**Hand-over after the visit to the hospital group**

They run their own transport in several houses and repair everything themselves, with two technicians, hand tools and a parts budget that they watch. They want an indoor delivery robot that carries a six-door locker from pharmacy to wards. It must be able to leave the locker standing for loading and fetch it later, so that no robot waits for a nurse.

- 200 robots a year.
- Payload 60 kg, ten in each compartment. Every door must pass a box 200 wide, 130 high and 380 mm deep, between 400 and 1,300 mm above the floor.
- 1.2 m/s, eight hours on a charge, 24 V.
- The narrowest gate is 600 mm clear, and they want 50 mm free on each side. In the lift car it may be 1,000 mm long, and staff must see over it: 1,500 mm high at most.
- Hard, dry indoor floors. It must start over a 5 mm lift sill from a standstill.
- Under 100 kg empty, for the van's ramp.
- People lean on things: 150 N sideways at the locker's top edge should not lift a wheel.
- Their charging posts stay. They have two sprung contacts side by side, 36 mm apart and 146 mm above the floor, with an infrared beacon between them.
- An emergency stop must cut the motors, and staff must then be able to push the robot clear. Without power, authorised staff must still get medicines out.
- The battery must be changeable with the robot standing on its wheels, and a failed wheel drive on site.

They will sign if our works cost stays under 8,000 euros.

We have the usual equipment builder's shops for machining, sheet, welding, coating and assembly, and regional suppliers for castings, plastics, rubber, extrusions, composites, springs and electronics.

**Design reasoning**

## What the gate and the sill ask

The gate leaves 600 − 2 × 50 = 500 mm of width. I estimate 85 kg empty, so 145 kg loaded, or 356 N a wheel on average. On 126 mm wheels, a 5 mm sill asks 711 N × 24.6 mm = 17.5 N m to lift one pair over its edge. If the robot runs into a 10 mm edge, I reckon with 450 N up and 290 N level at one wheel.

## Leaving a locker behind in 500 mm

| Choice | Taken | Rejected, and why |
|---|---|---|
| Locker | carried on top, left on its own castors | towed: 678 mm base + 634 mm locker = 1,312 mm, over the lift's 1,000 |
| Locker's legs | ahead and astern of the base | beside it: two 25 mm tubes and 10 mm gaps take 70 mm of width, and the track falls from 314 to 244 |
| Drive | four steered, driven wheels | two fixed drives and castors: the base must leave sideways, but its corners reach 383 mm and the locker's rails stand 374 mm from its middle, so it cannot turn there |
| Number of drives | four | two, diagonally: 6 + 95 N × 0.058 m = 11.5 N m at the sill, under 17.5 |
| Lift | four screws on one belt | scissor: at 10 degrees its screw needs 981 / tan 10° = 5.6 kN |

The base leaves toward the doors. Both front uprights stand on the other side, and only two low rails cross in front of the neck. The upper one's top is at 225 mm, below the lidars' view from 247.

## Wheels that turn inside the skirt

Each wheel is a bought hub servo motor with a brake, 2.5 N m rated and 6 peak. At 0.5 m/s² the robot needs (73 + 28 N) / 4 × 0.063 m = 1.6 N m a wheel. At the sill, four peaks give 12 + 190 N × 0.058 m = 23 N m against 17.5.

Steering on the spot asks about 356 N × 0.8 × 10 mm = 2.8 N m. A 3 N m gear motor on a 2:1 belt gives 6, or about 5.5 after losses. The range is 95 degrees each way, because driving sideways needs 90.

The spindle runs in two 6004 bearings with centres 20 mm apart. The 290 N case loads the lower one with 290 × 111 / 20 = 1.6 kN, against a static rating of 5.

A fixed 16 mm strut guides each unit, and its lower bush lies at axle height, where the level force acts. Two springs a wheel give 45 N/mm together. The travel is 8 mm up and 3 down, and a full locker uses 3 of the 8. With the 40 kg of ballast that the empty robot needs, a full one asks 2.0 N m a wheel to speed up, 3.6 N m to steer and 5 of the 8 mm.

## Lifting, and letting go

Deck, locker and payload come to about 100 kg. The Tr14 × 2 screws, at a quarter efficiency, need 981 N × 2 mm / (2π × 0.25) = 1.25 N m. The motor gives 1.5 × 30/24 = 1.9. The 2.8 degree lead angle holds the load without a brake.

Of the 50 mm stroke, 30 set the castors down and 20 free the docking pins with 8 to spare. The pins' cones catch 9 mm of error, and two solenoid bolts hold the locker down.

## Six doors without handles

The doors hinge at the middle, each on its own 4 mm rod. Solenoid latches hold them, springs push them open, and a check cable stops them at about 92 degrees. The latches sit outside the carcass and cost no room in the compartments.

## What 200 a year pays for

A large injection tool at some 40,000 euros would add 200 euros to each of the first year's robots. With an 8,000 euro aim, only the small, bossed housings of neck, head and screen are injection moulded. Large covers are formed, bent or routed.

| Pieces | Material | Process | What it asks of the shape |
|---|---|---|---|
| Floor pan, bulkheads, dock plate | S235 sheet | laser, brake, welding | plain folds |
| Chassis and deck plates | 6061-T6, 6 mm | laser, tapped in a jig | deck holes with 1 mm float each way |
| Wheel carriers | 6061-T6 | milled | all bores in one set-up |
| Spindles; sleeves; struts | C45; S355; stainless 303 | turned | round; shoulders on spindle and sleeve |
| Leg frames | S235 tube, 25 × 1.5 | bent, coped, welded | one tube size |
| Carcass | 5052-H32, 1.5 and 2 mm | laser, folded, riveted | flanges at the edges |
| Skirt ends, waist, top and deck covers, locker back | ABS | vacuum formed | 1 to 3 degrees of draft |
| Hood, bellies, flat panels | ABS, 3 mm | laser, bent hot | bends one way only |
| Doors, sill | ABS, 15 and 18 mm | routed | pockets from behind |
| Neck, head, pedestal, screen housings | ABS | injection moulded | draft, cored bosses |
| Corner guards | EPDM | compression moulded | solid |
| Door surround | 6063-T6 | extruded, bent | one section |

The neck's spine is a folded S355 channel. A push of 150 N ahead or astern at the head gives 150 × 341 / 397 mm³ = 129 MPa just above its cheeks, against 355 at yield.

## Power and leads

Bought: the 25.6 V, 30 Ah lithium iron phosphate pack, computer, lidars, cameras, sonars, motors and latches. Our own boards drive the wheels, the lift and the locks.

The stop button opens the motor and brake relays, while the computer stays on. A flat pack could not free the spring brakes, so the controller switches the robot off at a tenth of the charge. Through the key, the 3 Ah left then feed the four brakes for 3 / 1.2 = 2.5 hours. Each hub motor's wires climb through the hollow spindle and take the steering as twist. Slack loops reach the deck. Five sprung contacts feed the locker, and stay dead until it is seated. So a standing locker cannot unlatch its doors for loading, and the robot frees those of the empty compartments before it lowers the locker. Their springs open them, and they latch without power when pushed shut. The base leaves below them: they begin at 501 − 30 = 471 mm, and its lowered pins reach 374. Head and neck pass even a half-open door by 33 mm. A door that is shut too early stays shut until the robot returns, or is opened from the keyed back.

## Building and repairing

1. Weld pan and bulkheads, slide in the lift, and screw on the chassis plate.
2. Hang the wheel units, push the struts up through them, and tighten their feet last.
3. Add battery, boards, covers, neck and deck.
4. Weld the locker's frame, then fit carcass, skins, doors and screen.

The battery slides out sideways behind a hatch with two screws; one stop comes off and the straps stay. A wheel unit comes out endwise, because its steering motor hangs over the floor pan. So the skirt end must come off, and to reach the unit's screws the deck and top cover too. The top cover only passes the bare spine, so head, neck covers and cameras go as well. At two corners the drive board hides the strut's screw and must be lifted. That is a long job, the price of a closed skin: it must be timed, and the buyer asked whether two technicians can spare the hours.

## Verdicts

| Target | Verdict |
|---|---|
| 60 kg, ten a compartment | to be tested; on the level, drive and lift torques suffice |
| Leave and fetch the locker | open until the catch is designed; the robot's aim is to be tested against the cones' 9 mm |
| Box size | met: smallest opening 236 × 153, about 220 × 147 past the open door's striker and check cable, 429 deep |
| Loading height | met: 514 to 1,134 carried, 30 lower set down |
| 1.2 m/s | met: 182 of the motors' 200 rpm |
| Eight hours | to be tested: the 27 Ah before switch-off allow 86 W, I estimate 70 if it drives a third of the time, or 75 with ballast |
| 24 V | met: 25.6 V nominal |
| Gate | met: 484 wide, 58 free on each side |
| Length, height | met: about 870 with castors swung out; about 1,333 high |
| 5 mm sill | to be tested without ballast: 23 N m against 17.5. With it, open: at least 22, and the payload, 45 mm astern of the middle, adds 589 N × 45 / 500 × 24.6 mm = 1.3 N m at the rear pair, so the ballast must lie forward or the hub motors give more |
| Under 100 kg | to be tested: 85 estimated, ballast out |
| 150 N at the top edge | carried and full, to be tested: 1,422 N × 157 / 1,180 = 189 N, less what the springs' lean takes; carried and empty, missed: 111 N; set down, missed even when full: 902 N × 165 / 1,150 = 129 N. The empty case needs ballast low in the base, taken out for the van's ramp: the springs' 11 mm of travel over the 314 mm track shift a centre of gravity at some 350 mm by 12 mm, so at least 150 N × 1,180 / 145 − 834 N = 387 N, or 40 kg. Of these 5.1 litres of steel, the gaps between battery and bulkheads take at most 2 × 54 × 80 × 410 mm, or 3.5 litres. Where the rest goes, balanced across the track and clear of the battery's way out, and how all of it is held and taken out, must still be worked out. The standing locker needs a fixed catch at each loading place, which the robot engages and frees by itself, clear of the locker's doors, back and contact strips |
| Charging posts | fit met with the locker set down; its rails stand 66 mm outside the contacts. Their 20 mm heads, 36 apart and 146 high, bear the 2 mm that the base rises without it. The posts' voltage, current and beacon signal must be asked of the buyer |
| Stop, then push clear | met along the wheels' heading, by a key that frees the brakes, for 2.5 hours even after the robot has switched itself off at low charge; a pack that has failed or stood uncharged for months must first be changed on the spot. Stopped while turning, the robot might only spin; how to straighten its wheels then must be worked out |
| Medicines without power | met: two keyed locks open the back, and cords pull the latches |
| Battery on the standing robot | met |
| Wheel drive on site | met with the base on blocks, since the struts come out downward; slow, its hours still open |
| 8,000 euros | not costed; formed covers, folded sheet and shared corner pieces serve it, but parts and shop hours must be added up before release |

Weak spots, all still open:
- The narrow track limits the loaded robot to about 15 degrees of side tilt, so the controller keeps to 0.5 m/s², and to 0.3 m/s sideways. The stop button leaves braking to the springs: their torque, not fixed yet, must keep below the 9.81 × tan 15° = 2.6 m/s² that starts to tip it sideways.
- With the locker on, its bare rails stand 66 mm ahead of the contact bumper. Ahead and astern, a touch then shows only in the motor current and the inertial sensor. These rails need contact strips that stop the drives.
- No sensor looks down for a stair edge, so the map must keep the robot away. It needs downward sensors on every side that stop it; their reach has to be worked out from its braking distance.
- The locker's castors have no brakes, so a standing locker can roll when somebody leans on it; the catch must prevent this too.
- The hood may give 2 to 3 mm under 50 N between its ribs, an estimate to be tested.

Open points, which the model below still lacks and which hold up its release: ballast, catch, contact strips, downward sensors, the brakes' torque and a way to straighten stopped wheels.

design.py (build123d, millimetres) builds the pieces and their assembly, and ends with product, the parts list, where each made piece names the folder of its shop programs. Its other words: bodies: what moves as one, the first standing still; joins: how the copies of a body hold; joints: a tree, each at 0 in the pose drawn; stops: copies that meet at the end of a range; couples: gears, screws, belts and cables; rolls: how it runs on the floor; springs: their two ends; cables: drawn only; order: each copy with the way it comes from, and how far; show: about six seconds of the product at work; along: threaded on before the wire is fixed; carries: the load of its use; yearly: how many are made in a year; spec: the ratings, loads, sizes and flows of such a product; drives: what moves each axis; tools: tool points with their payload; harnesses: wires and cables with their ends, holds and runs, cut to length. Part 1 of 6:

FILE: design.py
"""Indoor delivery robot: a four-wheel-steered base that lifts and carries a six-door locker.

The eyes look toward -y, the doors toward +x."""
import functools
import math

from build123d import *


# ---------------------------------------------------------------- covers of the base
WALL = 3  # formed, bent and moulded ABS
MOULD_DRAFT = 1
SHUT_OFF = 3  # lean of a moulding's open ends, where cavity and core close on each other
SEAM = 0.5  # gap between neighbouring covers
BASE_X, BASE_Y, BASE_R = 240, 333, 83  # half sizes and corner radius over the bumper
SKIRT_Z, CREASE_Z, SKIRT_IN, SKIRT_TUCK, SKIRT_DRAFT = 22, 108, 3, 5, 1
HATCH_Y, PANEL_Y, PANEL_X = 190, 221, 233  # half lengths of hatch and side panel; their inner face
PANEL_SCREWS = [(y, z) for y in (-215, 215) for z in (115, 175)]
HATCH_SCREWS, HATCH_TAB = [(213, -162), (213, 162)], (24, 45)  # under the skirt panel; the pan's tabs behind the hatch
HATCH_LEAN, HATCH_SCREW_UP = math.degrees(math.atan2(SKIRT_TUCK, CREASE_Z - SEAM - SKIRT_Z)), 38
RELEASE_AT, RELEASE_D, RELEASE_DEEP = (0, 153), 16, 32  # key switch that frees the brakes, in the far side panel
BAND_Z, BAND_H, BAND_T = 185, 33, 3
RIBBON_H, RIBBON_T, RIBBON_LEAD, RIBBON_WAY = 30, 1, (20, 203), 9  # contact ribbon under the bumper's skin
WAIST_TOP, WAIST_DRAFT, WAIST_EDGE, WAIST_OPENING = 225, 1, 6, (416, 536, 62)
LIGHT_PLAN, LIGHT_T, LIGHT_TOP, LIGHT_IN, LIGHT_DRAFT = (416, 536, 68), 2, 276, 10, 3
LIGHT_SCREWS = [(-110, -280), (110, 280), (-219, -150), (219, 150)]
BRIM_SEAM = 1
KEY_WAY = 6
TOP_Z, TOP_SIDE, TOP_HUMP, TOP_SHIFT, TOP_EDGE, TOP_DRAFT = 275, 308, 345, -8, 20, 3
TRIM_H = 3  # dark edging under the top cover's rim
HUMP_Y = (-264, -212)  # where the cover falls from the neck's foot to its sides
WELL_PLAN, WELL_EDGE = (398, 518, 60), 5
TOP_WINDOW_AT, TOP_WINDOW = (153, -296), (32, 12)
GUARD_AT, GUARD_R, GUARD_OVAL = (152, 250, 59), 90, (126, 74)  # ball centre, radius, outline
GUARD_TURN = 38
SONAR_D, SONAR_PITCH, SONAR_X, SONAR_Z, SIDE_SONAR = 14, 32, 120, 142, (-197, 144)
PORT, PORT_Z = (70, 27), 146  # oval in each end: docking window in front, charging contacts behind
CUP, CUP_AT, CUP_DEEP, CUP_STEP, STOP_Y, BUTTON_Y = (88, 48), (161, 153), 32, 10, -17, 23
SERVICE_PLATE, SERVICE_COVER = (96, 36, 3), (52, 22, 3)
SERVICE_AT, SERVICE_COVER_T = (-137, 138), 2
LIDAR_AT, LIDAR_D, LIDAR_H, LIDAR_EARS = (188, -285), 52, 42, [(-12, -30), (-12, 30)]
CONTACT_PITCH, HOMING_D, PORT_SENSOR_DEEP = 36, 8, 13

# ---------------------------------------------------------------- chassis
PLATE_Z, PLATE_T, PLATE_IN = 216, 6, 10.5
PLATE_TOP = PLATE_Z + PLATE_T
PAN_Z, STEEL_T, PAN_X, PAN_NOSE, WHEEL_ROOM = 25, 2, 224, (100, 317), 130
PAN_TOP = PAN_Z + STEEL_T
BULKHEAD_X, BULKHEAD_Y, BULKHEAD_FLANGE = 150, 178, 24
FRAME_SCREWS = [(x, 164) for x in (-130, 0, 130)]
TRAY_Z, TRAY_T, TRAY_X, TRAY_FLANGE, TRAY_SCREWS = 140, 3, 146, 32, [(-110, 122), (110, 122)]
TRAY_TOP = TRAY_Z + TRAY_T
BATTERY, STRAP_T, STRAP_X, STRAP_SCREW_Y = (260, 240, 72), 1.5, 80, 138
BATTERY_STOP, BATTERY_STOP_SCREWS = (180, 22, 25), [(143, -70), (143, 70)]  # length, foot, height
FUSE_BLOCK, FUSES_AT, FUSE_SCREWS = (56, 44, 24), (-181, 147), [(0, -15), (0, 15)]  # behind the battery hatch, beside the pack's way out
FUSE_FEED, FUSE_WAYS = (21, -13), {"main": (10, -13), "logic": (10, 0), "charger": (10, 13)}  # its terminals
BRACKET_Y, BRACKET_T, BRACKET_SCREWS = 226, 3, [(217, -9), (217, 9)]
STAY_Y, STAY_Z = 90, 101
COVER_FOOT = (183, 160)
COMPUTER, COMPUTER_AT, COMPUTER_EARS = (130, 96, 40), (0, -52), [(x, y) for x in (-72, 72) for y in (-35, 35)]
USB_D, USB_Z = 3.2, 26
USB_PORTS = [((x, -COMPUTER[1] / 2, USB_Z), (0, -1, 0), (1, 0, 0)) for x in (-40, -18, 4)] + [((side * COMPUTER[0] / 2, 0, USB_Z), (side, 0, 0), (0, 1, 0)) for side in (1, -1)]  # mouth, out, row
COMPUTER_SOCKET, BATTERY_SOCKET = ((-12, COMPUTER[1] / 2, USB_Z), (0, 1, 0), (1, 0, 0)), (-BATTERY[0] / 2, 50, 46)
BOARD_T, BOARD_LIFT = 1.6, 8
POWER_BOARD, POWER_BOARD_AT = (160, 120), (0, 85)
DRIVE_BOARD, DRIVE_BOARD_Y = (230, 68), 190
LOCK_BOARD, LOCK_BOARD_AT = (90, 120), (20, 860)
EYE_BOARD_D, EYE_BOARD_HOLE, EYE_BOARD_SCREWS = 88, 18, [(-28, 28), (28, -28)]
# Sockets on the boards: x, y, turn
POWER_PLUGS = {"J1": (-70, -2, 90), "J2": (60, 46, 0), "J3": (68, -2, 0), "J4": (-45, 53, 0), "J5": (-74, -35, 90), "J6": (-64, -40, 90), "J7": (-74, -21, 90), "J8": (-64, -22, 90),
               "J9": (74, -24, 90), "J10": (74, -43, 90), "J11": (-48, -54, 0), "J12": (-28, -54, 0), "J13": (15, -53, 0), "J14": (39, -54, 0), "J15": (53, -54, 0), "J16": (64.5, -54, 0),
               "J17": (-56, -16, 90), "J18": (-52, 6, 0)}
DRIVE_PLUGS = {"J1": (-24, -24, 0), "J2": (-88, 20, 0), "J3": (88, 20, 0), "J4": (-46, 28, 0), "J5": (46, 28, 0), "J6": (-28, 28, 0), "J7": (28, 28, 0), "J8": (-7, 26, 0), "J9": (7, 26, 0),
               "J10": (-108, 4, 90), "J11": (108, 4, 90)}
LOCK_PLUGS = {"J1": (25, -53, 0), "J2": (20, 53, 0), **{f"J{3 + k}": (-38, -32 + 16 * k, 90) for k in range(3)}, **{f"J{6 + k}": (-28 + 14 * k, 53, 0) for k in range(3)}}
LATCH_PORTS, EYE_PLUG = {6: "J3", 4: "J4", 2: "J5", 1: "J6", 3: "J7", 5: "J8"}, (0, -26, 0)
PHASE_NETS, HUB_NETS, STEER_NETS = "U V W", "VB GND +5V_AUX GND HU HV HW A B", "STEER_M1 STEER_M2 GND +5V_AUX STEER_A STEER_B"
SONAR_NETS, PORT_NETS, RELEASE_NETS = "+5V_AUX GND TRIG ECHO", "+5V_AUX GND PORT1 PORT2", "BRAKE_FEED VB +12V_AUX KEYED"
WAY_D = 22  # cable ways through the chassis plate
END_WAY, SIDE_WAYS = (0, 237), [(172, -42), (172, 42)]

# ---------------------------------------------------------------- wheel units
WHEEL_X, WHEEL_Y, WHEEL_D, WHEEL_W = 157, 250, 126, 42
AXLE_Z, AXLE_D, AXLE_FLATS, AXLE_END = WHEEL_D / 2, 12, 10, 47
FORK_IN, FORK_T, FORK_W, FORK_TOP, FORK_TIE = 32, 4, 56, 135, -28
FORK_SCREWS = [(x, y) for x in (-12, 12) for y in (-19, 19)]
SPINDLE_D, SPINDLE_BORE, SPINDLE_FLANGE, SPINDLE_TOP = 20, 13, (64, 12), 203
WIRE_GROOVE, BORE_FLARES = (14, 9), (3, 1.5)  # width, depth; chamfers where the wires enter and leave the bore
CARRIER_Z, CARRIER_H, CARRIER_R = 148, 32, 33
ARM_Z, ARM_W, ARM_END = 166, 42, 68
CARRIER_TOP = CARRIER_Z + CARRIER_H
STEER_BEARING = 20, 27, 42, 12  # 6004: bore, inner ring, outside, width
STEER_SEAT = STEER_BEARING[2] - 0.02  # N7
STEER_BEARING_Z, STEER_SPACER = (CARRIER_Z, CARRIER_TOP - STEER_BEARING[3]), (20.2, 25, CARRIER_H - 2 * STEER_BEARING[3])
STEER_RANGE, STOP_PIN_R, STOP_PIN_L = 95, 27.5, 16  # the stop pin stands on the fork leg, which keeps it in its groove
STEER_CENTRES, STEER_PULLEY_Z = 90.4, 182  # 3GT belt, 318 long, on 30 and 60 teeth
MOTOR_PLATE_Z, MOTOR_PLATE_T, MOTOR_PLATE_SCREWS, TAKE_UP = 176, 4, [(46, 0), (60, 0)], 3  # the screws stand between the belt's spans
STEER_MOTOR = dict(d=36, gear=39.5, can=57, boss=20, pcd=28, thread=3)
POST_Y, POST_D, POST_COLLAR = 54, 12, 20
BUMP, DROOP, BUMP_RING = 8, 3, (11.7, 19, 3)  # travel up and down; bore, outside and thickness of the rubber stop
RUNNING = 0.05  # off a shaft that runs in a bush
BUSH_D = 16
# The posts only hold the springs and stop the unit turning: their 0.55 of play takes up the error of the drilled holes.
STRUT_AT, STRUT_D, STRUT_BOSS, STRUT_WEB, STRUT_TOMMY = (73, 42), 16, 34, 26, -26
STRUT_BUSH, SLEEVE_D, SLEEVE_SEAT, SLEEVE_PRESS, SLEEVE_Z = (STRUT_D, 18, 15), 25, 22, 0.05, 55
STRUT_FOOT, STRUT_FOOT_SCREWS, STRUT_FLOAT_D, STRUT_WASHER = (26, 48, 6), [(0, -17), (0, 17)], 6, (4.3, 9, 0.8)  # the foot finds its own place, 1 each way
POST_BUSH_BORE, POST_BUSH_FLANGE, POST_BUSH_PRESS = 12.5, (20, 2), 0.08
POST_CLIP_Z = ARM_Z - POST_BUSH_FLANGE[1] - DROOP
# 45 N/mm and 181 N a wheel at ride height: the base alone stands 2 higher, with a full locker 3 lower
WHEEL_SPRING = dict(wire=3.2, outer=27, active_coils=3.5, free_length=40, fitted_length=PLATE_Z - CARRIER_TOP)
BELT_PITCH, BELT_W, BELT_T, PULLEY_HUB, PULLEY_L = 3, 9, 1.2, 7.5, 20.2  # 3GT
BELT_MID = (PULLEY_HUB + PULLEY_L) / 2

# ---------------------------------------------------------------- lift and deck
STROKE = 50
JACKS = [(110, -125), (110, 125), (-110, 125), (-110, -125)]
JACK_D, JACK_LEAD, JACK_TOP = 14, 2, 256  # Tr14 x 2 to ISO 2904: the 10 mm journal is turned below the thread's 11.5 root
NUT_Z, NUT_D, NUT_FLANGE, NUT_SCREWS, JACK_COLLAR = 225, 20, 44, [(-17, 0), (17, 0)], (10.1, 20, 4)  # the collar lies between thread and thrust bearing
BLOCK_H, BLOCK_SCREWS = 20, [(0, -22), (0, 22)]
JACK_BEARING, IDLER_BEARING, THRUST = (10, 15.1, 26, 8), (8, 12.5, 22, 7), (10, 24, 9)  # 6000, 608, 51100
THRUST_Z = TRAY_TOP + 12
LIFT_MOTOR, LIFT_MOTOR_AT = dict(d=42, gear=39, can=67, boss=25, pcd=35, thread=4), (-110, 0)
IDLERS, LIFT_PULLEY_Z = [(-81.7, 36), (-81.7, -36)], 137  # the belt's path is 1125, and 1111 to 1139 over the idlers' slots
GUIDES = [(x, y) for x in (-168, 168) for y in (-100, 100)]
GUIDE_SCREWS, GUIDE_HEAD = [(0, -16), (0, 16)], (18, 12)
SENSOR_AT, SENSOR_SCREWS = (-168, -83), [(-9, 15), (9, 15)]  # a guide post's head passes the switches at 1 mm
DECK_PLAN, DECK_Y, DECK_SKIRT_Z, DECK_Z, DECK_T, DECK_DRAFT = (386, 496, 55), 5, 306, 346, 6, 3
DECK_TOP = DECK_Z + DECK_T + WALL
SADDLE_X, SADDLE_Y, SADDLE_W, SADDLE_T, SADDLE_SCREWS = 150, 108, 100, 3, [(x, y) for x in (-164, 164) for y in (-35, 35)]
PAD, PAD_X = (30, 80, 3), 125
PIN_D, PIN_AT, PIN_RISE, PIN_CONE, FUNNEL = 20, (60, 137), 12, 5, 4  # 45 degree cones catch 9 each way; lowered, the pins clear the locker by 8
ROLLERS, ROLLER_D, ROLLER_H, ROLLER_FOOT = [(x, y) for x in (-168, 168) for y in (-176, 176)], 25, 40, 9
FEED_SCREWS = [(0, -36), (0, 36)]
DECK_WAY, DECK_LID, DECK_LID_AT = (108, 90, 20), (122, 106, 6), (108, 0)  # a hand's way to the deck's plugs and the drive fuses
DECK_LID_SCREWS = [(x, y) for x in (-54, 54) for y in (-46, 46)]
FLOAT_D, DECK_WASHER, DECK_ACCESS = 8, (6.4, 12, 1.6), 16  # posts and columns find their own places, 1 each way, before the deck's screws are tightened
HOLD_CASE, HOLD_FACE, HOLD_SCREWS = (36, 70, 40), 180, [(x, y) for x in (-24, 24) for y in (120, 170)]  # the locks that hold the locker down
HOLD_D, HOLD_Z, HOLD_THROW, HOLD_LEAD, HOLD_WAY = 10, 385, 16, (0, 122), 16

# ---------------------------------------------------------------- neck and head
NECK_X, NECK_FRONT, NECK_BACK, NECK_R, NECK_FLARE, NECK_DRAFT = 67, -338, -291, 16, 30, 2
CAMERA_WINDOW, CAMERA_Z, DEPTH_WINDOW, DEPTH_Z, NECK_SONAR_Z = (92, 50), 579, (86, 18), 535, 490
SPINE_X, SPINE_Y, SPINE_Z, SPINE_FLANGE = 42, -311, (281, 696), 19
SOLE_X, SOLE_Y, SOLE_T = 72, (-263, -226), 6
SOLE_TOP = PLATE_TOP + SOLE_T
DOWEL_D, DOWELS = 5, [(-64, -244.5), (64, -244.5)]  # keep the cameras' aim
FOOT_T, FOOT_Y, FOOT_SCREWS, CHEEK_T = 4, -256, [(x, y) for x in (-56, 56) for y in (-255, -234)], 3
NECK_SCREWS = [(x, z) for x in (-33, 33) for z in (375, 450)]
BACK_SCREWS = [(x, z) for x in (-33, 33) for z in (395, 602)]
HEAD_SCREWS = [(-26, 686), (26, 686)]
HEAD, HEAD_Z, HEAD_FRONT, HEAD_DEEP, HEAD_SPLIT, HEAD_EDGE = (292, 98), 662, -356, 70, 12, 8
FACE_SCREWS, FACE_BOSS = [(x, y) for x in (-54, 54) for y in (-33, 33)], 20
VISOR, EYE_X, EYE_D, EYE_MASK, LENS_D = (272, 78), 97, 66, (57, 27), 15
GRILLE, GRILLE_Y = (208, 20), -329
HEAD_BUTTON_Y, HEAD_BUTTON_TURN = -312, -30
SENSOR_LEADS = {CAMERA_Z: -14, DEPTH_Z: 0, HEAD_Z: 14}  # height of each camera: x of its lead
SENSOR_SCREW_X = 28

# ---------------------------------------------------------------- locker
LOCKER_Y, LOCKER_HALF, LOCKER_Z, LOCKER_TOP, LOCKER_R = 45, 317, 392, 1180, 70
LOCKER_FACE, LOCKER_BACK, BACK_EDGE, BELT_LINE = 235, -231, 28, 499
BACK_SEAM = -200  # the back is a shell of its own
BACK_BLOCKS = [(y, z) for y in (-235, 235) for z in (640, 860, 1070)]  # the back hangs on these, and lifts off when its two locks are open
HOOK_W, HOOK_LAP, HOOK_PLAY, HOOK_SCREW = 40, 8, 0.2, (0, -16)
BACK_LOCKS, LOCK_PLATE = [(-170, 474), (170, 474)], (36, 2)  # their cams turn up behind the bottom shelves' flanges
LOCK_GRIP = LOCK_PLATE[1] + WALL + 0.05  # plate, wall and paint under the lock's nut
CAM_LOCK_D = 19  # barrel's thread
CAM_LOCK_FLAT = 16  # barrel across its two flats
CAM_LOCK_L = 20  # barrel length under the head
CAM_LOCK_HEAD = 23  # head diameter
CAM_LOCK_HEADH = 2.5  # head height
CAM_LOCK_PLUG = 13  # plug diameter
CAM_LOCK_AF = 22  # nut across flats
CAM_LOCK_NUT = 3  # nut thickness
CAM_LOCK_DOOR = 2  # door thickness that the nut is drawn for
CAM_LOCK_CAM = 35  # cam length from the plug's axis
CAM_LOCK_CAMW = 16  # cam width
CAM_LOCK_CAMT = 2  # cam thickness
CAM_LOCK_OFFSET = 0  # cam's tip stands back from its root by; turned over, it stands forward
CAM_LOCK_SCREW = 8  # cam screw's head, across flats
CAM_LOCK_KEYW = 7.5  # key blade width
CAM_LOCK_KEYL = 16  # key blade length in the plug
RIM_W, RIM_EDGE, RIM_WALL = 15.5, (8, 4), 1.5
FACE_X, FACE_T = 217, 2  # front of the face frame, behind the doors
CHANNEL_Y, CHANNEL_Z = 190, 412
GUIDE_RAIL_X, GUIDE_RAIL_Z, GUIDE_RAIL_T, GUIDE_FLARE = 174, (370, 409), 3, (40, 20)  # reaches down to the lowered rollers; length and angle of its lead-ins
GUIDE_RAIL_SCREWS = [(x, 403) for x in (-140, -45, 45, 140)]
TUBE, TUBE_WALL, FRAME_Y, FRAME_X = 25, 1.5, 250, 204
FRAME_Z = CHANNEL_Z + STEEL_T + TUBE / 2
FRAME_TOP = FRAME_Z + TUBE / 2
FRAME_BOLT_X, FRAME_ACCESS = 160, 12
LEG_X, LEG_Y, LEG_Z, UPRIGHT_X, RAIL_Z = 187, 387, 103, -95, (122, 212)
FRONT_BEND, REAR_BEND, RAIL_BEND, RUNG_ANGLE = 100, 40, 50, 32
PLUG_LIP = 3
CASTOR_D, CASTOR_H, CASTOR_TRAIL, CASTOR_TURNS = 50, 70, 22, (-135, -100, 90, 45)
ALU_T, FLANGE = 1.5, 18  # carcass sheet
SIDE_Y, CARCASS_BACK, CARCASS_FRONT = 279, -214.5, FACE_X - FACE_T
SHELF_Z, ROOF_Z = (513, 764, 980), 1153.5  # top faces
RIVET_D, RIVET_HOLE, RIVET_DROP, RIVET_X = 3.2, 3.3, 11, (-150, 90)
SHELF_HALF, SHELF_RIVET_Y = (SIDE_Y - 1.5 * ALU_T) / 2, (-79, 79)
RIVET_Y = [SHELF_HALF + ALU_T / 2 + y for y in SHELF_RIVET_Y]
EDGE_RIVET_Y, EDGE_RIVET_Z = 268, (560, 710, 810, 920, 1020, 1110)
SKIN_RAIL_Z, BELLY_SCREW_Z = (516, 1107), 491
RIBS, RIB_Z, RIB_HALF, RIB_FLANGE = [(-160, -1), (-56, 1), (138, -1)], 774, 235, 26  # back the hood's sides: x of each web, and the way of its flange
RIB_FOOT, RIB_ARCH, RIB_RIVETS = (20, 30), 18, [(11, z) for z in (-220, 0, 220)]  # cords and leads pass under the arches between the feet
LIP_T, LIP_LAP, LIP_HOOK = 5, (6, 0.8), (7, 1.8)  # width and depth of the rebates that go under the back's rim and the last rib
COVER_LUG_X, COVER_LUG, COVER_LUG_ARC, COVER_SCREW_TURN = (-165, -117), (12, 8), (33, 62), 40  # screws at the foot of the front leg cover; degrees round the bend
SKIN_SCREW_X = (-LEG_X, -103, 0, 103, LEG_X)
HOOD_SCREWS = {side: [(-x, 506), (x, 506)] for side, x in ((-1, 50), (1, 150))}  # behind the neck and at the rear
DOOR_ROWS = [(974, 1158), (758, 970), (501, 754)]  # bottom and top of each row
DOOR_W, DOOR_T, DOOR_RIM, DOOR_EDGE, DOOR_CORNER = 295, 15, 10, 2, 51
HINGE_X, HINGE_Y, HINGE_D, DOOR_TAIL = LOCKER_FACE - DOOR_T / 2, 9, 4, 6
HINGE_T, CHECK_Y, CHECK_DROP, CHECK_EYE = 2, 100, 30, 1.2  # hinge bracket; the check cable's place on the door and its eye
DOOR_OPEN, DOOR_RANGE = 86, 94
LATCH_Y, LATCH_X, LATCH_SCREWS, BOLT_X, BOLT_TRAVEL = 286, 183, [(-20, -25), (-20, 25)], 198, 7
STRIKER_SEAT, STRIKER_SCREWS = -2.5, (12, 22)
RELEASE_EYE, RELEASE_END = (-35, -5.1, -25), -185  # on a latch's hand lever; x where its cord ends, behind the locker's back
DOOR_SPRING = dict(wire=1, radius=3, coils=16, pitch=1.1, door_leg=25, frame_leg=15, free=60)
SILL_Z, SILL_SCREWS = (416, 497), [(y, 470) for y in (-230, -80, 80, 230)]
SCREEN_AT, SCREEN_TILT = (161, LOCKER_Y, 1275.5), 45
SCREEN, SCREEN_DROP, SCREEN_DEEP, SCREEN_SPLIT, SCREEN_EDGE = (296, 196, 24), 10, 32, 17, 10
GLASS, DISPLAY, PANEL_BODY = (246, 158, 2), (217, 136), (226, 138, 16)
BEZEL_SCREWS = [(u, v) for u in (-131, 131) for v in (-85, 65)]
PEDESTAL_X, PEDESTAL_W, PEDESTAL_SLOPE, PEDESTAL_EDGE = (45, 200), 150, 38, 16
PEDESTAL_Z = LOCKER_TOP + 0.2
STAND_T, STAND_FEET, STAND_SCREWS = 3, [(x, y) for x in (90, 178) for y in (-40, 40)], [(u, v) for u in (-30, 30) for v in (-64, -18)]
HOOD_WAY, SCREEN_WAY = (115, 0), (0, -48)
ROOF_POSTS = [(x, y) for x in (-190, -70) for y in (-160, 0, 160)]  # more of the screen's posts carry the top of the hood
HOOD_PLUG_X, HOOD_PLUG_D = 192, 20

ORIGIN = [(0, 0)]
UP, DOWN = (0, 0, 1), (0, 0, -1)
RIGHT, LEFT, AHEAD, ASTERN = (1, 0, 0), (-1, 0, 0), (0, -1, 0), (0, 1, 0)
CLEAR = {3: 3.4, 4: 4.5, 5: 5.5, 6: 6.6, 8: 9}  # ISO 273 medium
CLINCH = {3: (4.2, 6.3, 1.5), 4: (5.4, 7.9, 2), 6: (8.7, 11, 4)}  # shank, body, height
STANDOFF_D = {3: 4.2}
PILOT, PILOT_DEEP = 2.3, 8  # for 2.9 tapping screws
SCREEN_PLANE = Plane(SCREEN_AT, x_dir=(0, 1, 0), z_dir=(math.sin(math.radians(SCREEN_TILT)), 0, math.cos(math.radians(SCREEN_TILT))))


# ================================================================ features
def polar(r, degrees):
    return r * math.cos(math.radians(degrees)), r * math.sin(math.radians(degrees))


def tan(degrees):
    return math.tan(math.radians(degrees))


def around(centres, offsets):
    return [(x + u, y + v) for x, y in centres for u, v in offsets]


def both_ends(spots):
    """The spots, and the same again half a turn round."""
    return list(spots) + [(-x, -y) for x, y in spots]


def unit_nets(unit, nets):
    """The nets of a socket, named for the left or right half of a drive board."""
    return [net if net in ("+5V_AUX", "GND") else f"{unit}_{net}" for net in nets.split()]


def board_holes(size):
    return [(i * (size[0] / 2 - 5), j * (size[1] / 2 - 5)) for i in (-1, 1) for j in (-1, 1)]


def boss(d, start, end, spots=ORIGIN, axis="z", mode=Mode.ADD):
    """Cylinders along an axis; a spot gives the other two coordinates, in the order x, y, z."""
    middle = (start + end) / 2
    place = {"x": lambda a, b: Location((middle, a, b), (0, 90, 0)), "y": lambda a, b: Location((a, middle, b), (90, 0, 0)), "z": lambda a, b: Location((a, b, middle))}[axis]
    with Locations(*[place(*spot) for spot in spots]):
        Cylinder(d / 2, abs(end - start), mode=mode)


def hole(d, start, end, spots=ORIGIN, axis="z"):
    boss(d, start, end, spots, axis, Mode.SUBTRACT)


def countersunk(thread, top, depth, spots):
    """Clearance holes for ISO 10642 screws."""
    with Locations(*[(x, y, top) for x, y in spots]):
        CounterSinkHole(CLEAR[thread] / 2, 1.12 * thread, depth, counter_sink_angle=90)


def block(x0, x1, y0, y1, z0, z1, mode=Mode.ADD):
    with Locations(((x0 + x1) / 2, (y0 + y1) / 2, (z0 + z1) / 2)):
        Box(abs(x1 - x0), abs(y1 - y0), abs(z1 - z0), mode=mode)


def notch(*limits):
    block(*limits, mode=Mode.SUBTRACT)


def pad(sketch, start, end, axis="z", mode=Mode.ADD):
    """Extrudes a sketch along an axis; its x and y are the other two coordinates, in the order x, y, z."""
    plane, way = {"x": (Plane.YZ.offset(start), RIGHT), "y": (Plane.XZ.offset(-start), ASTERN), "z": (Plane.XY.offset(start), UP)}[axis]
    extrude(plane * sketch, amount=end - start, dir=way, mode=mode)


def pocket(sketch, start, end, axis="z"):
    pad(sketch, start, end, axis, Mode.SUBTRACT)


def outline(*corners):
    """A polygon; a corner with a third number is rounded to that radius."""
    if sum(a[0] * b[1] - a[1] * b[0] for a, b in zip(corners, corners[1:] + corners[:1])) < 0:
        corners = corners[::-1]
    with BuildSketch() as shape:
        Polygon(*[c[:2] for c in corners], align=None)
        for c in corners:
            if len(c) > 2 and c[2]:
                fillet(shape.vertices().sort_by_distance((*c[:2], 0))[0], c[2])
    return shape.sketch


def rounded(width, height, radius, spots=ORIGIN):
    with BuildSketch() as shape:
        with Locations(*spots):
            RectangleRounded(width, height, radius)
    return shape.sketch


def oval(length, width, spots=ORIGIN, turn=0):
    with BuildSketch() as shape:
        with Locations(*spots):
            SlotOverall(length, width, rotation=turn)
    return shape.sketch


def inset(plan, by, at=(0, 0)):
    """A rounded rectangle (width, height, radius), drawn in all round."""
    return rounded(plan[0] - 2 * by, plan[1] - 2 * by, plan[2] - by, [at])


def bent(path, t, r):
    """Section of a bent sheet with inside radius r. The path runs along one face; the sheet lies to its left."""
    points = [Vector(*p) for p in path]
    ways = [(b - a).normalized() for a, b in zip(points, points[1:])]
    near, far = [], []
    for p, a, b in zip(points, ways[:1] + ways, ways + ways[-1:]):
        q, turn = p + Vector(-a.Y - b.Y, a.X + b.X) * (t / (1 + a.dot(b))), a.cross(b).Z
        radii = (0, 0) if abs(turn) < 1e-6 else (r + t, r) if turn > 0 else (r, r + t)
        near.append((p.X, p.Y, radii[0]))
        far.append((q.X, q.Y, radii[1]))
    return outline(*near, *far[::-1])


def flange(edge, top, depth, t, start, end, axis):
    """A flange folded down from a level sheet, its outer face at edge, running along the axis."""
    path = [(edge, top - depth), (edge, top), (edge - math.copysign(3 * t, edge), top)]
    pad(bent(path if edge > 0 else path[::-1], t, t), start, end, axis)


def turned(profile):
    """Revolves (radius, z) corners about z."""
    revolve(Plane.XZ * outline(*profile), Axis.Z)


def solid_round(profile):
    """The same, closed to the axis at both ends."""
    turned([(0, profile[0][1]), *profile, (0, profile[-1][1])])


def drafted(d, tip, root, spots, mode=Mode.ADD):
    """Moulded bosses along z, d across at the tip."""
    high = abs(root - tip)
    with Locations(*[Location((x, y, (tip + root) / 2), (0 if tip > root else 180, 0, 0)) for x, y in spots]):
        Cone(d / 2 + high * tan(0.6), d / 2, high, mode=mode)


def screw_bosses(tip, floor, spots):
    """Cored down to the wall, for tapping screws."""
    way = math.copysign(1, floor - tip)
    drafted(6, tip, floor + way, spots)
    hole(PILOT, tip, tip + way * PILOT_DEEP, spots)
    drafted(PILOT - 2 * (abs(floor - tip) - PILOT_DEEP) * tan(0.6), floor, tip + way * PILOT_DEEP, spots, Mode.SUBTRACT)


def two_halves(sketch, split, front, back, edge):
    """A housing as a solid, drafted both ways from its seam."""
    with BuildPart() as body:
        for end in (front, back):
            extrude(Pos(0, 0, split) * sketch, amount=end - split, taper=MOULD_DRAFT)
        fillet(top_edges(body) + top_edges(body, end=0), edge)
    return body.part


def top_edges(part, axis=Axis.Z, end=-1):
    return part.edges().group_by(axis)[end]


# ================================================================ skin of the base
BASE_PLAN = (2 * BASE_X, 2 * BASE_Y, BASE_R)


@functools.cache
def skirt_body(wall=0, past=0):
    """The rear end of the skirt as a solid, drawn in by wall and run on past its edges."""
    def section(z, tuck):
        x, y, start = BASE_X - SKIRT_IN - wall - tuck, BASE_Y - SKIRT_IN - wall - tuck, HATCH_Y + SEAM - past
        near, far, r = x + past * tan(SKIRT_DRAFT), x - (y - HATCH_Y - SEAM) * tan(SKIRT_DRAFT), BASE_R - SKIRT_IN - wall - tuck
        return Pos(0, 0, z) * outline((-near, start), (near, start), (far, y, r), (-far, y, r))
    with BuildPart() as body:
        loft([section(SKIRT_Z - past, SKIRT_TUCK * (1 + past / (CREASE_Z - SKIRT_Z))), section(CREASE_Z, 0)], ruled=True)
        extrude(section(CREASE_Z, 0), amount=BAND_Z - SEAM - CREASE_Z + past)
    return body.part


SKIRT_SONARS = around([(-SONAR_X, SONAR_Z), (SONAR_X, SONAR_Z)], [(-SONAR_PITCH / 2, 0), (SONAR_PITCH / 2, 0)])


def make_skirt_end():
    with BuildPart() as skirt:
        add(skirt_body())
        add(skirt_body(WALL, 2), mode=Mode.SUBTRACT)
        notch(-BASE_X, BASE_X, 0, PANEL_Y + SEAM, CREASE_Z, BAND_Z)  # for the side panels
        hole(SONAR_D + 0.4, WHEEL_Y, BASE_Y, SKIRT_SONARS, "y")
        pocket(oval(*PORT, [(0, PORT_Z)]), WHEEL_Y, BASE_Y, "y")
    return skirt.part


def guard_plane(side):
    """At the centre of a corner guard's ball, looking out of the corner."""
    x, y = polar(1, GUARD_TURN)
    return Plane((side * GUARD_AT[0], *GUARD_AT[1:]), x_dir=(-y, side * x, 0), z_dir=(side * x, y, 0))


@functools.cache
def guard_blank():
    with BuildPart() as blank:
        Sphere(GUARD_R, rotation=(0, 90, 0))
        pad(oval(*GUARD_OVAL), 30, GUARD_R + 1, mode=Mode.INTERSECT)
    return blank.part


def guard_seat(side):
    return guard_plane(side).location.inverse() * skirt_body(0, 40)


def make_corner_guard(side=1):
    with BuildPart() as guard:
        add(guard_blank())
        add(guard_seat(side), mode=Mode.SUBTRACT)
    return guard.part


def make_corner_guard_mirrored():
    return make_corner_guard(-1)


def make_side_panel(controls=False):
    with BuildPart() as panel:
        pad(rounded(2 * PANEL_Y, BAND_Z - CREASE_Z - 2 * SEAM, 1, [(0, (BAND_Z + CREASE_Z) / 2)]), 0, WALL, "x")
        hole(CLEAR[3], 0, WALL, PANEL_SCREWS, "x")
        hole(SONAR_D + 0.4, 0, WALL, [SIDE_SONAR], "x")
        if controls:
            pocket(oval(*CUP, [CUP_AT]), 0, WALL, "x")
            pocket(rounded(*SERVICE_PLATE, [SERVICE_AT]), 0, WALL, "x")
        else:
            hole(RELEASE_D + 0.2, 0, WALL, [RELEASE_AT], "x")
    return panel.part


def make_control_panel():
    return make_side_panel(controls=True)


def make_service_plate():
    with BuildPart() as plate:
        pad(inset(SERVICE_PLATE, 0.1), -WALL, 0)
    return plate.part


def make_service_cover():
    with BuildPart() as cover:
        pad(rounded(*SERVICE_COVER), 0, SERVICE_COVER_T)
    return cover.part


HATCH_FOOT = PANEL_X + WALL - SKIRT_TUCK
HATCH_FIXINGS = [Location((HATCH_FOOT, y, SKIRT_Z), (0, HATCH_LEAN, 0)) * Location((0, 0, HATCH_SCREW_UP), (0, 90, 0)) for _, y in HATCH_SCREWS]


def lower_panel():
    pad(bent([(HATCH_FOOT - 27, SKIRT_Z), (HATCH_FOOT, SKIRT_Z), (PANEL_X + WALL, CREASE_Z - SEAM)], WALL, WALL), -HATCH_Y, HATCH_Y, "y")


def make_skirt_panel():
    with BuildPart() as panel:
        lower_panel()
        hole(CLEAR[4], SKIRT_Z, PAN_Z, HATCH_SCREWS)
    return panel.part


def make_battery_hatch():  # screwed from the side, so that it opens on the standing robot
    with BuildPart() as hatch:
        lower_panel()
        with Locations(*HATCH_FIXINGS):
            Cylinder(CLEAR[4] / 2, 3 * WALL, mode=Mode.SUBTRACT)
    return hatch.part


def make_button_cup():
    """The recess that shields the stop button; z points out of the panel's inner face."""
    with BuildPart() as cup:
        pad(oval(CUP[0] + 7, CUP[1] + 7), -2, 0)
        pad(oval(CUP[0] + 4, CUP[1] + 4), -CUP_DEEP - 2, 0)
        pocket(oval(*CUP), -CUP_STEP, 0)
        notch(STOP_Y + 23, CUP[0], -CUP[1], CUP[1], -CUP_DEEP - 2, -CUP_STEP - 2)
        pocket(oval(*CUP) & outline((-CUP[0], -CUP[1]), (STOP_Y + 21, -CUP[1]), (STOP_Y + 21, CUP[1]), (-CUP[0], CUP[1])), -CUP_DEEP, 0)
        hole(22.3, -CUP_DEEP - 2, 0, [(STOP_Y, 0)])  # IEC 60947-5-1 panel hole
        hole(16.2, -CUP_STEP - 2, 0, [(BUTTON_Y, 0)])
    return cup.part


def make_window(size, t=WALL):
    with BuildPart() as window:
        pad(oval(size[0] - 0.2, size[1] - 0.2), -t, 0)
    return window.part


def make_docking_window():
    return make_window(PORT)


def make_top_window():
    return make_window(TOP_WINDOW)


def make_contact_holder():
    with BuildPart() as holder:
        pad(oval(PORT[0] + 14, PORT[1] + 14), -3, 0)
        pad(oval(PORT[0] - 0.6, PORT[1] - 0.6), 0, WALL)
        hole(CLEAR[4], -3, WALL, both_ends([(CONTACT_PITCH / 2, 0)]))
        hole(HOMING_D + 0.4, -3, WALL)
    return holder.part


CONTACT_PROFILE = [(1.5, -17), (2, -16.5), (2, 0), (10, 0), (10, 3)]  # M4 stud


def make_charging_contact():
    with BuildPart() as contact:
        solid_round(CONTACT_PROFILE)
    return contact.part


@functools.cache
def waist_body(wall=0, past=0):
    with BuildPart() as body:
        extrude(Pos(0, 0, BAND_Z - past) * inset(BASE_PLAN, BAND_T - 0.3 + wall - past * tan(WAIST_DRAFT)), amount=WAIST_TOP - BAND_Z - wall + past, taper=WAIST_DRAFT)
        fillet(top_edges(body), WAIST_EDGE - wall)
    return body.part


def lidar_place(turn=0):
    """x points out of the corner."""
    return Rot(0, 0, turn) * Location((*LIDAR_AT, WAIST_TOP + LIGHT_T), (0, 0, -55))


LIDAR_SCREWS = [tuple((lidar_place(turn) * Pos(*ear)).position)[:2] for turn in (0, 180) for ear in LIDAR_EARS]
STRUTS = both_ends(around([(-WHEEL_X, WHEEL_Y), (-WHEEL_X, -WHEEL_Y)], [STRUT_AT]))
OUTER_POSTS = both_ends([(x, WHEEL_Y + POST_Y) for x in (-WHEEL_X, WHEEL_X)] + STRUTS[:1])


def make_waist_cover():
    with BuildPart() as cover:
        add(waist_body())
        add(waist_body(WALL, 2), mode=Mode.SUBTRACT)
        pocket(rounded(*WAIST_OPENING), PLATE_Z, WAIST_TOP)
        hole(CLEAR[4], PLATE_Z, WAIST_TOP, LIGHT_SCREWS + LIDAR_SCREWS)
        hole(KEY_WAY, PLATE_Z, WAIST_TOP, OUTER_POSTS)
        for side in (-1, 1):
            hole(RIBBON_WAY, side * (BASE_Y - PLATE_IN), side * BASE_Y, [(side * RIBBON_LEAD[0], RIBBON_LEAD[1])], "y")
    return cover.part


def half_band(depth, t, high):
    """A strip so deep under the bumper's face, round one end and along one side."""
    x, y = BASE_X - depth, BASE_Y - depth
    with BuildPart() as band:
        pad(bent([(x, PANEL_Y + SEAM), (x, y), (-x, y), (-x, SEAM - PANEL_Y)], t, BASE_R - depth - t), (BAND_H - high) / 2, (BAND_H + high) / 2)
    return band.part


def make_bumper():
    """One half of the rubber band; the halves meet above an end of each side panel."""
    return half_band(0, BAND_T - RIBBON_T, BAND_H)


def make_bumper_switch():
    return half_band(BAND_T - RIBBON_T, RIBBON_T, RIBBON_H)


@functools.cache
def light_body(wall=0, past=0):
    """The light wall standing on its brim, as a solid."""
    floor = WAIST_TOP + LIGHT_T - wall
    with BuildPart() as body:
        pad(inset(BASE_PLAN, LIGHT_IN - past), floor - LIGHT_T - past, floor)
        extrude(Pos(0, 0, floor) * inset(LIGHT_PLAN, wall), amount=LIGHT_TOP - floor + past, taper=LIGHT_DRAFT)
        fillet([e for e in body.edges() if abs(e.center().Z - floor) < 0.01 and abs(e.center().X) < LIGHT_PLAN[0] / 2 + 1 and abs(e.center().Y) < LIGHT_PLAN[1] / 2 + 1], 1 + wall)
    return body.part


LIDAR_LEAD = Location((-LIDAR_D / 2, 0, 12), (0, -90, 0))  # z points along the lead
LIDAR_WAY = 19
BRIM_LINE = (LIGHT_PLAN[0] / 2 + 5, BASE_X - LIGHT_IN + 2)  # the seam across the brim, in line with the bumper's


def make_light_wall():
    brim = WAIST_TOP + LIGHT_T
    with BuildPart() as wall:
        add(light_body())
        add(light_body(LIGHT_T, 2), mode=Mode.SUBTRACT)
        hole(CLEAR[4], WAIST_TOP, brim, LIGHT_SCREWS + LIDAR_SCREWS)
        hole(KEY_WAY, WAIST_TOP, brim, OUTER_POSTS)
        pocket(outline((PANEL_Y - BRIM_SEAM / 2, brim), (PANEL_Y, brim - BRIM_SEAM / 2), (PANEL_Y + BRIM_SEAM / 2, brim)), *BRIM_LINE, "x")
        with Locations(*[lidar_place(turn) * LIDAR_LEAD for turn in (0, 180)]):
            Cylinder(LIDAR_WAY / 2, 34, mode=Mode.SUBTRACT)
    return wall.part


@functools.cache
def top_body(wall=0, past=0):
    """The top cover as a solid ring: low along the sides, rising to the neck in front."""
    slope = math.atan2(TOP_HUMP - TOP_SIDE, HUMP_Y[1] - HUMP_Y[0])
    slip, spread, z = wall * math.tan(slope / 2), past * tan(TOP_DRAFT), TOP_Z - past
    sky = outline((-400, TOP_HUMP - wall), (HUMP_Y[0] - slip, TOP_HUMP - wall, 50 - wall), (HUMP_Y[1] - slip, TOP_SIDE - wall, 50 + wall), (400, TOP_SIDE - wall), (400, 400), (-400, 400))
    with BuildPart() as body:
        extrude(Pos(0, 0, z) * inset(BASE_PLAN, 1 + wall - spread, (0, TOP_SHIFT)), amount=90, taper=TOP_DRAFT)
        pocket(sky, -300, 300, "x")
        fillet([e for e in body.edges() if e.bounding_box().min.Z > TOP_Z + 10 and e.bounding_box().size.X < 400], TOP_EDGE - wall)
        extrude(Pos(0, 0, z) * inset(WELL_PLAN, spread - wall), amount=90, taper=-TOP_DRAFT, mode=Mode.SUBTRACT)
        well = inset(WELL_PLAN, -wall - 5).face()
        fillet([e for e in body.edges() if e.bounding_box().min.Z > TOP_Z + 10 and all(well.is_inside(((e @ k).X, (e @ k).Y, 0)) for k in (0, 0.5, 1))], WELL_EDGE - wall)
    return body.part


SPINE_WAY, CABLE_WAY = (96, 28, 5, [(0, SPINE_Y + 8)]), (98, 298)


def make_top_cover():
    with BuildPart() as cover:
        add(top_body())
        add(top_body(WALL, 2), mode=Mode.SUBTRACT)
        pocket(rounded(*SPINE_WAY), TOP_SIDE, TOP_HUMP + 1)
        pocket(oval(*TOP_WINDOW, [TOP_WINDOW_AT], 90), TOP_SIDE + 20, TOP_HUMP + 1)
        notch(-CABLE_WAY[0] / 2, CABLE_WAY[0] / 2, -280, -240, TOP_Z, CABLE_WAY[1])  # the neck's foot and cables pass here
    return cover.part


def make_cover_trim():
    with BuildPart() as trim:
        pad(inset(BASE_PLAN, 1, (0, TOP_SHIFT)), -TRIM_H, 0)
        pocket(inset(BASE_PLAN, 1 + WALL, (0, TOP_SHIFT)), -TRIM_H, 0)
    return trim.part


def make_cover_bracket():
    face = WELL_PLAN[0] / 2 - 0.1 - COVER_FOOT[0]
    with BuildPart() as bracket:
        pad(bent([(-9, 0), (face - (TOP_Z - PLATE_TOP) * tan(TOP_DRAFT), 0), (face + 22 * tan(TOP_DRAFT), TOP_Z - PLATE_TOP + 22)], STEEL_T, STEEL_T), -18, 18, "y")
        hole(CLEAR[4], 0, STEEL_T)
    return bracket.part


BRACKET_TAPPED = [(side * (y - BRACKET_Y), z) for y, z in PANEL_SCREWS if y > 0 for side in (-1, 1)]  # one bracket serves both hands


def hanger(face, bottom):
    """An angle that hangs from the chassis plate."""
    pad(bent([(face, bottom), (face, PLATE_Z), (PANEL_X - 28, PLATE_Z)], BRACKET_T, BRACKET_T), -17, 17, "y")
    hole(CLEAR[4], PLATE_Z - BRACKET_T, PLATE_Z, BRACKET_SCREWS)


def make_skirt_bracket():
    with BuildPart() as bracket:
        hanger(PANEL_X, CREASE_Z + 1)
        hole(3, PANEL_X - BRACKET_T, PANEL_X, BRACKET_TAPPED, "x")
    return bracket.part


def make_panel_stay():  # backs side panel and hatch against a kick, or a palm on the stop button
    with BuildPart() as stay:
        hanger(PANEL_X - SEAM, STAY_Z)
    return stay.part


# ================================================================ chassis
DRIVE_BOARD_HOLES = board_holes(DRIVE_BOARD) + [(-40, 0), (40, 0)]
BOARD_POSTS = around([POWER_BOARD_AT], board_holes(POWER_BOARD) + ORIGIN) + around(both_ends([(0, DRIVE_BOARD_Y)]), DRIVE_BOARD_HOLES)
WHEELS = [(x, y) for y in (-WHEEL_Y, WHEEL_Y) for x in (WHEEL_X, -WHEEL_X)]
POSTS = around(WHEELS, both_ends([(0, POST_Y)]))
SKIRT_SCREWS, STAY_SCREWS = ([(i * x, j * (middle + y)) for j in (-1, 1) for i in (-1, 1) for x, y in BRACKET_SCREWS] for middle in (BRACKET_Y, STAY_Y))
COVER_FEET = [(i * COVER_FOOT[0], j * COVER_FOOT[1]) for i in (-1, 1) for j in (-1, 1)]
PLATE_TAPPED = {
    3: BOARD_POSTS + LIDAR_SCREWS + LIGHT_SCREWS,
    4: around(GUIDES, GUIDE_SCREWS) + COVER_FEET + around([COMPUTER_AT], COMPUTER_EARS) + around([SENSOR_AT], SENSOR_SCREWS) + SKIRT_SCREWS + STAY_SCREWS,
    6: FOOT_SCREWS,
}
PLATE_SUNK = {6: POSTS + STRUTS + both_ends(FRAME_SCREWS)}
LINED_WAYS = both_ends(SIDE_WAYS) + WHEELS


def make_chassis_plate():
    with BuildPart() as plate:
        pad(inset(BASE_PLAN, PLATE_IN), 0, PLATE_T)
        hole(NUT_FLANGE + 4, 0, PLATE_T, JACKS + [LIFT_MOTOR_AT])
        hole(POST_D + 1, 0, PLATE_T, GUIDES)
        hole(WAY_D, 0, PLATE_T, both_ends([END_WAY]))
        hole(WAY_D + 4, 0, PLATE_T, LINED_WAYS)
        hole(DOWEL_D, 0, PLATE_T, DOWELS)  # H7
        pocket(rounded(52, 90, 10, around([POWER_BOARD_AT], [(-38, 0), (38, 0)])), 0, PLATE_T)  # air for the power board
        for thread, spots in PLATE_TAPPED.items():
            hole(thread, 0, PLATE_T, spots)
        for thread, spots in PLATE_SUNK.items():
            countersunk(thread, PLATE_T, PLATE_T, spots)
    return plate.part


STRAP_SCREWS = [(x, y) for x in (-STRAP_X, STRAP_X) for y in (-STRAP_SCREW_Y, STRAP_SCREW_Y)]

PAN_NUTS_ABOVE, PAN_NUTS_BELOW = HATCH_SCREWS + around(STRUTS, STRUT_FOOT_SCREWS), both_ends(BATTERY_STOP_SCREWS) + around([FUSES_AT], FUSE_SCREWS)


def make_floor_pan():
    quarter = [(PAN_X, BULKHEAD_Y + 2, 6), (PAN_NOSE[0], BULKHEAD_Y + 2, 20), (*PAN_NOSE, 10)]
    half = quarter + [(-x, y, r) for x, y, r in quarter[::-1]]
    (wide, high), heel = HATCH_TAB, HATCH_FOOT + (PAN_Z - SKIRT_Z) * tan(HATCH_LEAN) - WALL / polar(1, HATCH_LEAN)[0]
    with BuildPart() as pan:
        pad(outline(*half, *[(-x, -y, r) for x, y, r in half]), 0, STEEL_T)
        for _, y in HATCH_SCREWS:
            pad(bent([(-heel - high * tan(HATCH_LEAN), high), (-heel, 0), (10 - PAN_X, 0)], STEEL_T, STEEL_T), y - wide / 2, y + wide / 2, "y")
        with Locations(*[Location((0, 0, -PAN_Z), (0, 0, 180)) * place for place in HATCH_FIXINGS]):
            Cylinder(CLINCH[4][0] / 2, 4 * WALL, mode=Mode.SUBTRACT)
        hole(WHEEL_ROOM, 0, STEEL_T, WHEELS)
        hole(STRUT_D + 3, 0, STEEL_T, STRUTS)
        hole(CLINCH[4][0], 0, STEEL_T, PAN_NUTS_ABOVE + PAN_NUTS_BELOW)
        hole(CLEAR[4], 0, STEEL_T, STRAP_SCREWS)
        pocket(oval(44, 6, [(x, y) for x in (-176, 176) for y in range(-75, 76, 25)]), 0, STEEL_T)  # air inlets
    return pan.part


def make_bulkhead():
    inner = BULKHEAD_Y - BULKHEAD_FLANGE
    with BuildPart() as wall:
        pad(bent([(inner, PAN_TOP), (BULKHEAD_Y, PAN_TOP), (BULKHEAD_Y, PLATE_Z), (inner, PLATE_Z)], STEEL_T, STEEL_T), -BULKHEAD_X, BULKHEAD_X, "x")
        hole(CLINCH[6][0], PLATE_Z - STEEL_T, PLATE_Z, FRAME_SCREWS)
        hole(CLEAR[6], inner, BULKHEAD_Y, TRAY_SCREWS, "y")
        pocket(rounded(100, 40, 10, [(x, z) for x in (-65, 65) for z in (72, 174)]), inner, BULKHEAD_Y, "y")
    return wall.part


def motor_screws(motor):
    return [polar(motor["pcd"] / 2, 45 + 90 * k) for k in range(4)]


def make_lift_tray():
    end = BULKHEAD_Y - STEEL_T
    x, y = TRAY_X - 2 * TRAY_T, end - 2 * TRAY_T
    with BuildPart() as tray:
        block(-x, x, -y, y, 0, TRAY_T)
        for side in (-1, 1):
            flange(side * end, TRAY_T, TRAY_FLANGE, TRAY_T, 3 - x, x - 3, "x")
            flange(side * TRAY_X, TRAY_T, TRAY_FLANGE, TRAY_T, 3 - y, y - 3, "y")
        hole(CLINCH[6][0], -end, end, [(u, z - TRAY_Z) for u, z in TRAY_SCREWS], "y")
        hole(22, 0, TRAY_T, JACKS)
        hole(CLINCH[4][0], 0, TRAY_T, around(JACKS, BLOCK_SCREWS))
        hole(LIFT_MOTOR["boss"] + 0.3, 0, TRAY_T, [LIFT_MOTOR_AT])
        hole(CLEAR[4], 0, TRAY_T, around([LIFT_MOTOR_AT], motor_screws(LIFT_MOTOR)))
        pocket(oval(16, CLEAR[6], IDLERS), 0, TRAY_T)  # the idlers slide to tension the belt
        pocket(rounded(130, 170, 15, [(15, 0)]), 0, TRAY_T)
    return tray.part


STRAP_FOAM = 3


def make_battery_strap():
    y, z = BATTERY[1] / 2 + 0.5, BATTERY[2] + STRAP_FOAM - 1
    with BuildPart() as strap:
        pad(bent([(-STRAP_SCREW_Y - 10, 0), (-y, 0), (-y, z), (y, z), (y, 0), (STRAP_SCREW_Y + 10, 0)], STRAP_T, STRAP_T), -15, 15, "x")
        hole(CLINCH[4][0], 0, STRAP_T, both_ends([(0, STRAP_SCREW_Y)]))
    return strap.part


def make_battery_stop():
    """An angle at each end of the pack; with one off, the pack slides out from under its straps."""
    x, (length, foot, high) = BATTERY[0] / 2 + 0.2, BATTERY_STOP
    with BuildPart() as stop:
        pad(bent([(x, high), (x, 0), (x + foot, 0)], STEEL_T, STEEL_T), -length / 2, length / 2, "y")
        hole(CLEAR[4], 0, STEEL_T, BATTERY_STOP_SCREWS)
    return stop.part


def make_strap_foam():
    with BuildPart() as foam:
        pad(rounded(26, 200, 3), -STRAP_FOAM, 0)
    return foam.part


SENSOR_Z, SWITCH_SCREW_X = [PLATE_Z - 10, PLATE_Z - 10 - STROKE], (-18, -10)


def make_sensor_bracket():
    with BuildPart() as bracket:
        pad(bent([(24, 0), (0, 0), (0, -STROKE - 20)], BRACKET_T, BRACKET_T), -24, 16, "x")
        hole(CLEAR[4], -BRACKET_T, 0, SENSOR_SCREWS)
        hole(3, 0, BRACKET_T, [(x, z - PLATE_Z) for z in SENSOR_Z for x in SWITCH_SCREW_X], "y")
    return bracket.part


def make_board(size, holes):
    with BuildPart() as board:
        pad(rounded(*size, 3), 0, BOARD_T)
        hole(3.2, 0, BOARD_T, holes)
    return board.part


def make_power_board():
    return make_board(POWER_BOARD, board_holes(POWER_BOARD) + ORIGIN)


def make_drive_board():
    return make_board(DRIVE_BOARD, DRIVE_BOARD_HOLES)


def make_lock_board():
    return make_board(LOCK_BOARD, board_holes(LOCK_BOARD))


def make_eye_board():
    with BuildPart() as board:
        boss(EYE_BOARD_D, 0, BOARD_T)
        hole(EYE_BOARD_HOLE, 0, BOARD_T)
        hole(3.2, 0, BOARD_T, EYE_BOARD_SCREWS)
    return board.part


# ================================================================ wheel unit: z is the steering axis, x points to the steering motor
def make_fork_leg():
    out, axle = FORK_IN + FORK_T, AXLE_Z - FORK_TOP
    side = outline((-FORK_W / 2, 1), (-FORK_W / 2, -26), (-16, axle - 13, 6), (16, axle - 13, 6), (FORK_W / 2, -26), (FORK_W / 2, 1))
    with BuildPart() as leg:
        pad(bent([(out, axle - 14), (out, 0), (0.5, 0)], FORK_T, FORK_T), -FORK_W / 2, FORK_W / 2, "y")
        pad(side, 0, out, "x", Mode.INTERSECT)
        pocket(oval(40, AXLE_D + 0.2, [(0, axle - 20 + AXLE_D / 2 + 0.1)], 90) & rounded(AXLE_FLATS + 0.2, 60, 1, [(0, axle)]), 0, out, "x")  # takes the axle's flats
        pocket(oval(9, 4, [(-6, FORK_TIE), (6, FORK_TIE)], 90), 0, out, "x")  # bridge for a cable tie
        hole(CLEAR[5], -FORK_T, 0, FORK_SCREWS[2:])
    return leg.part


SPINDLE_FLAT = (SPINDLE_D / 2 - 1, STEER_PULLEY_Z - FORK_TOP)  # distance from the axis, start
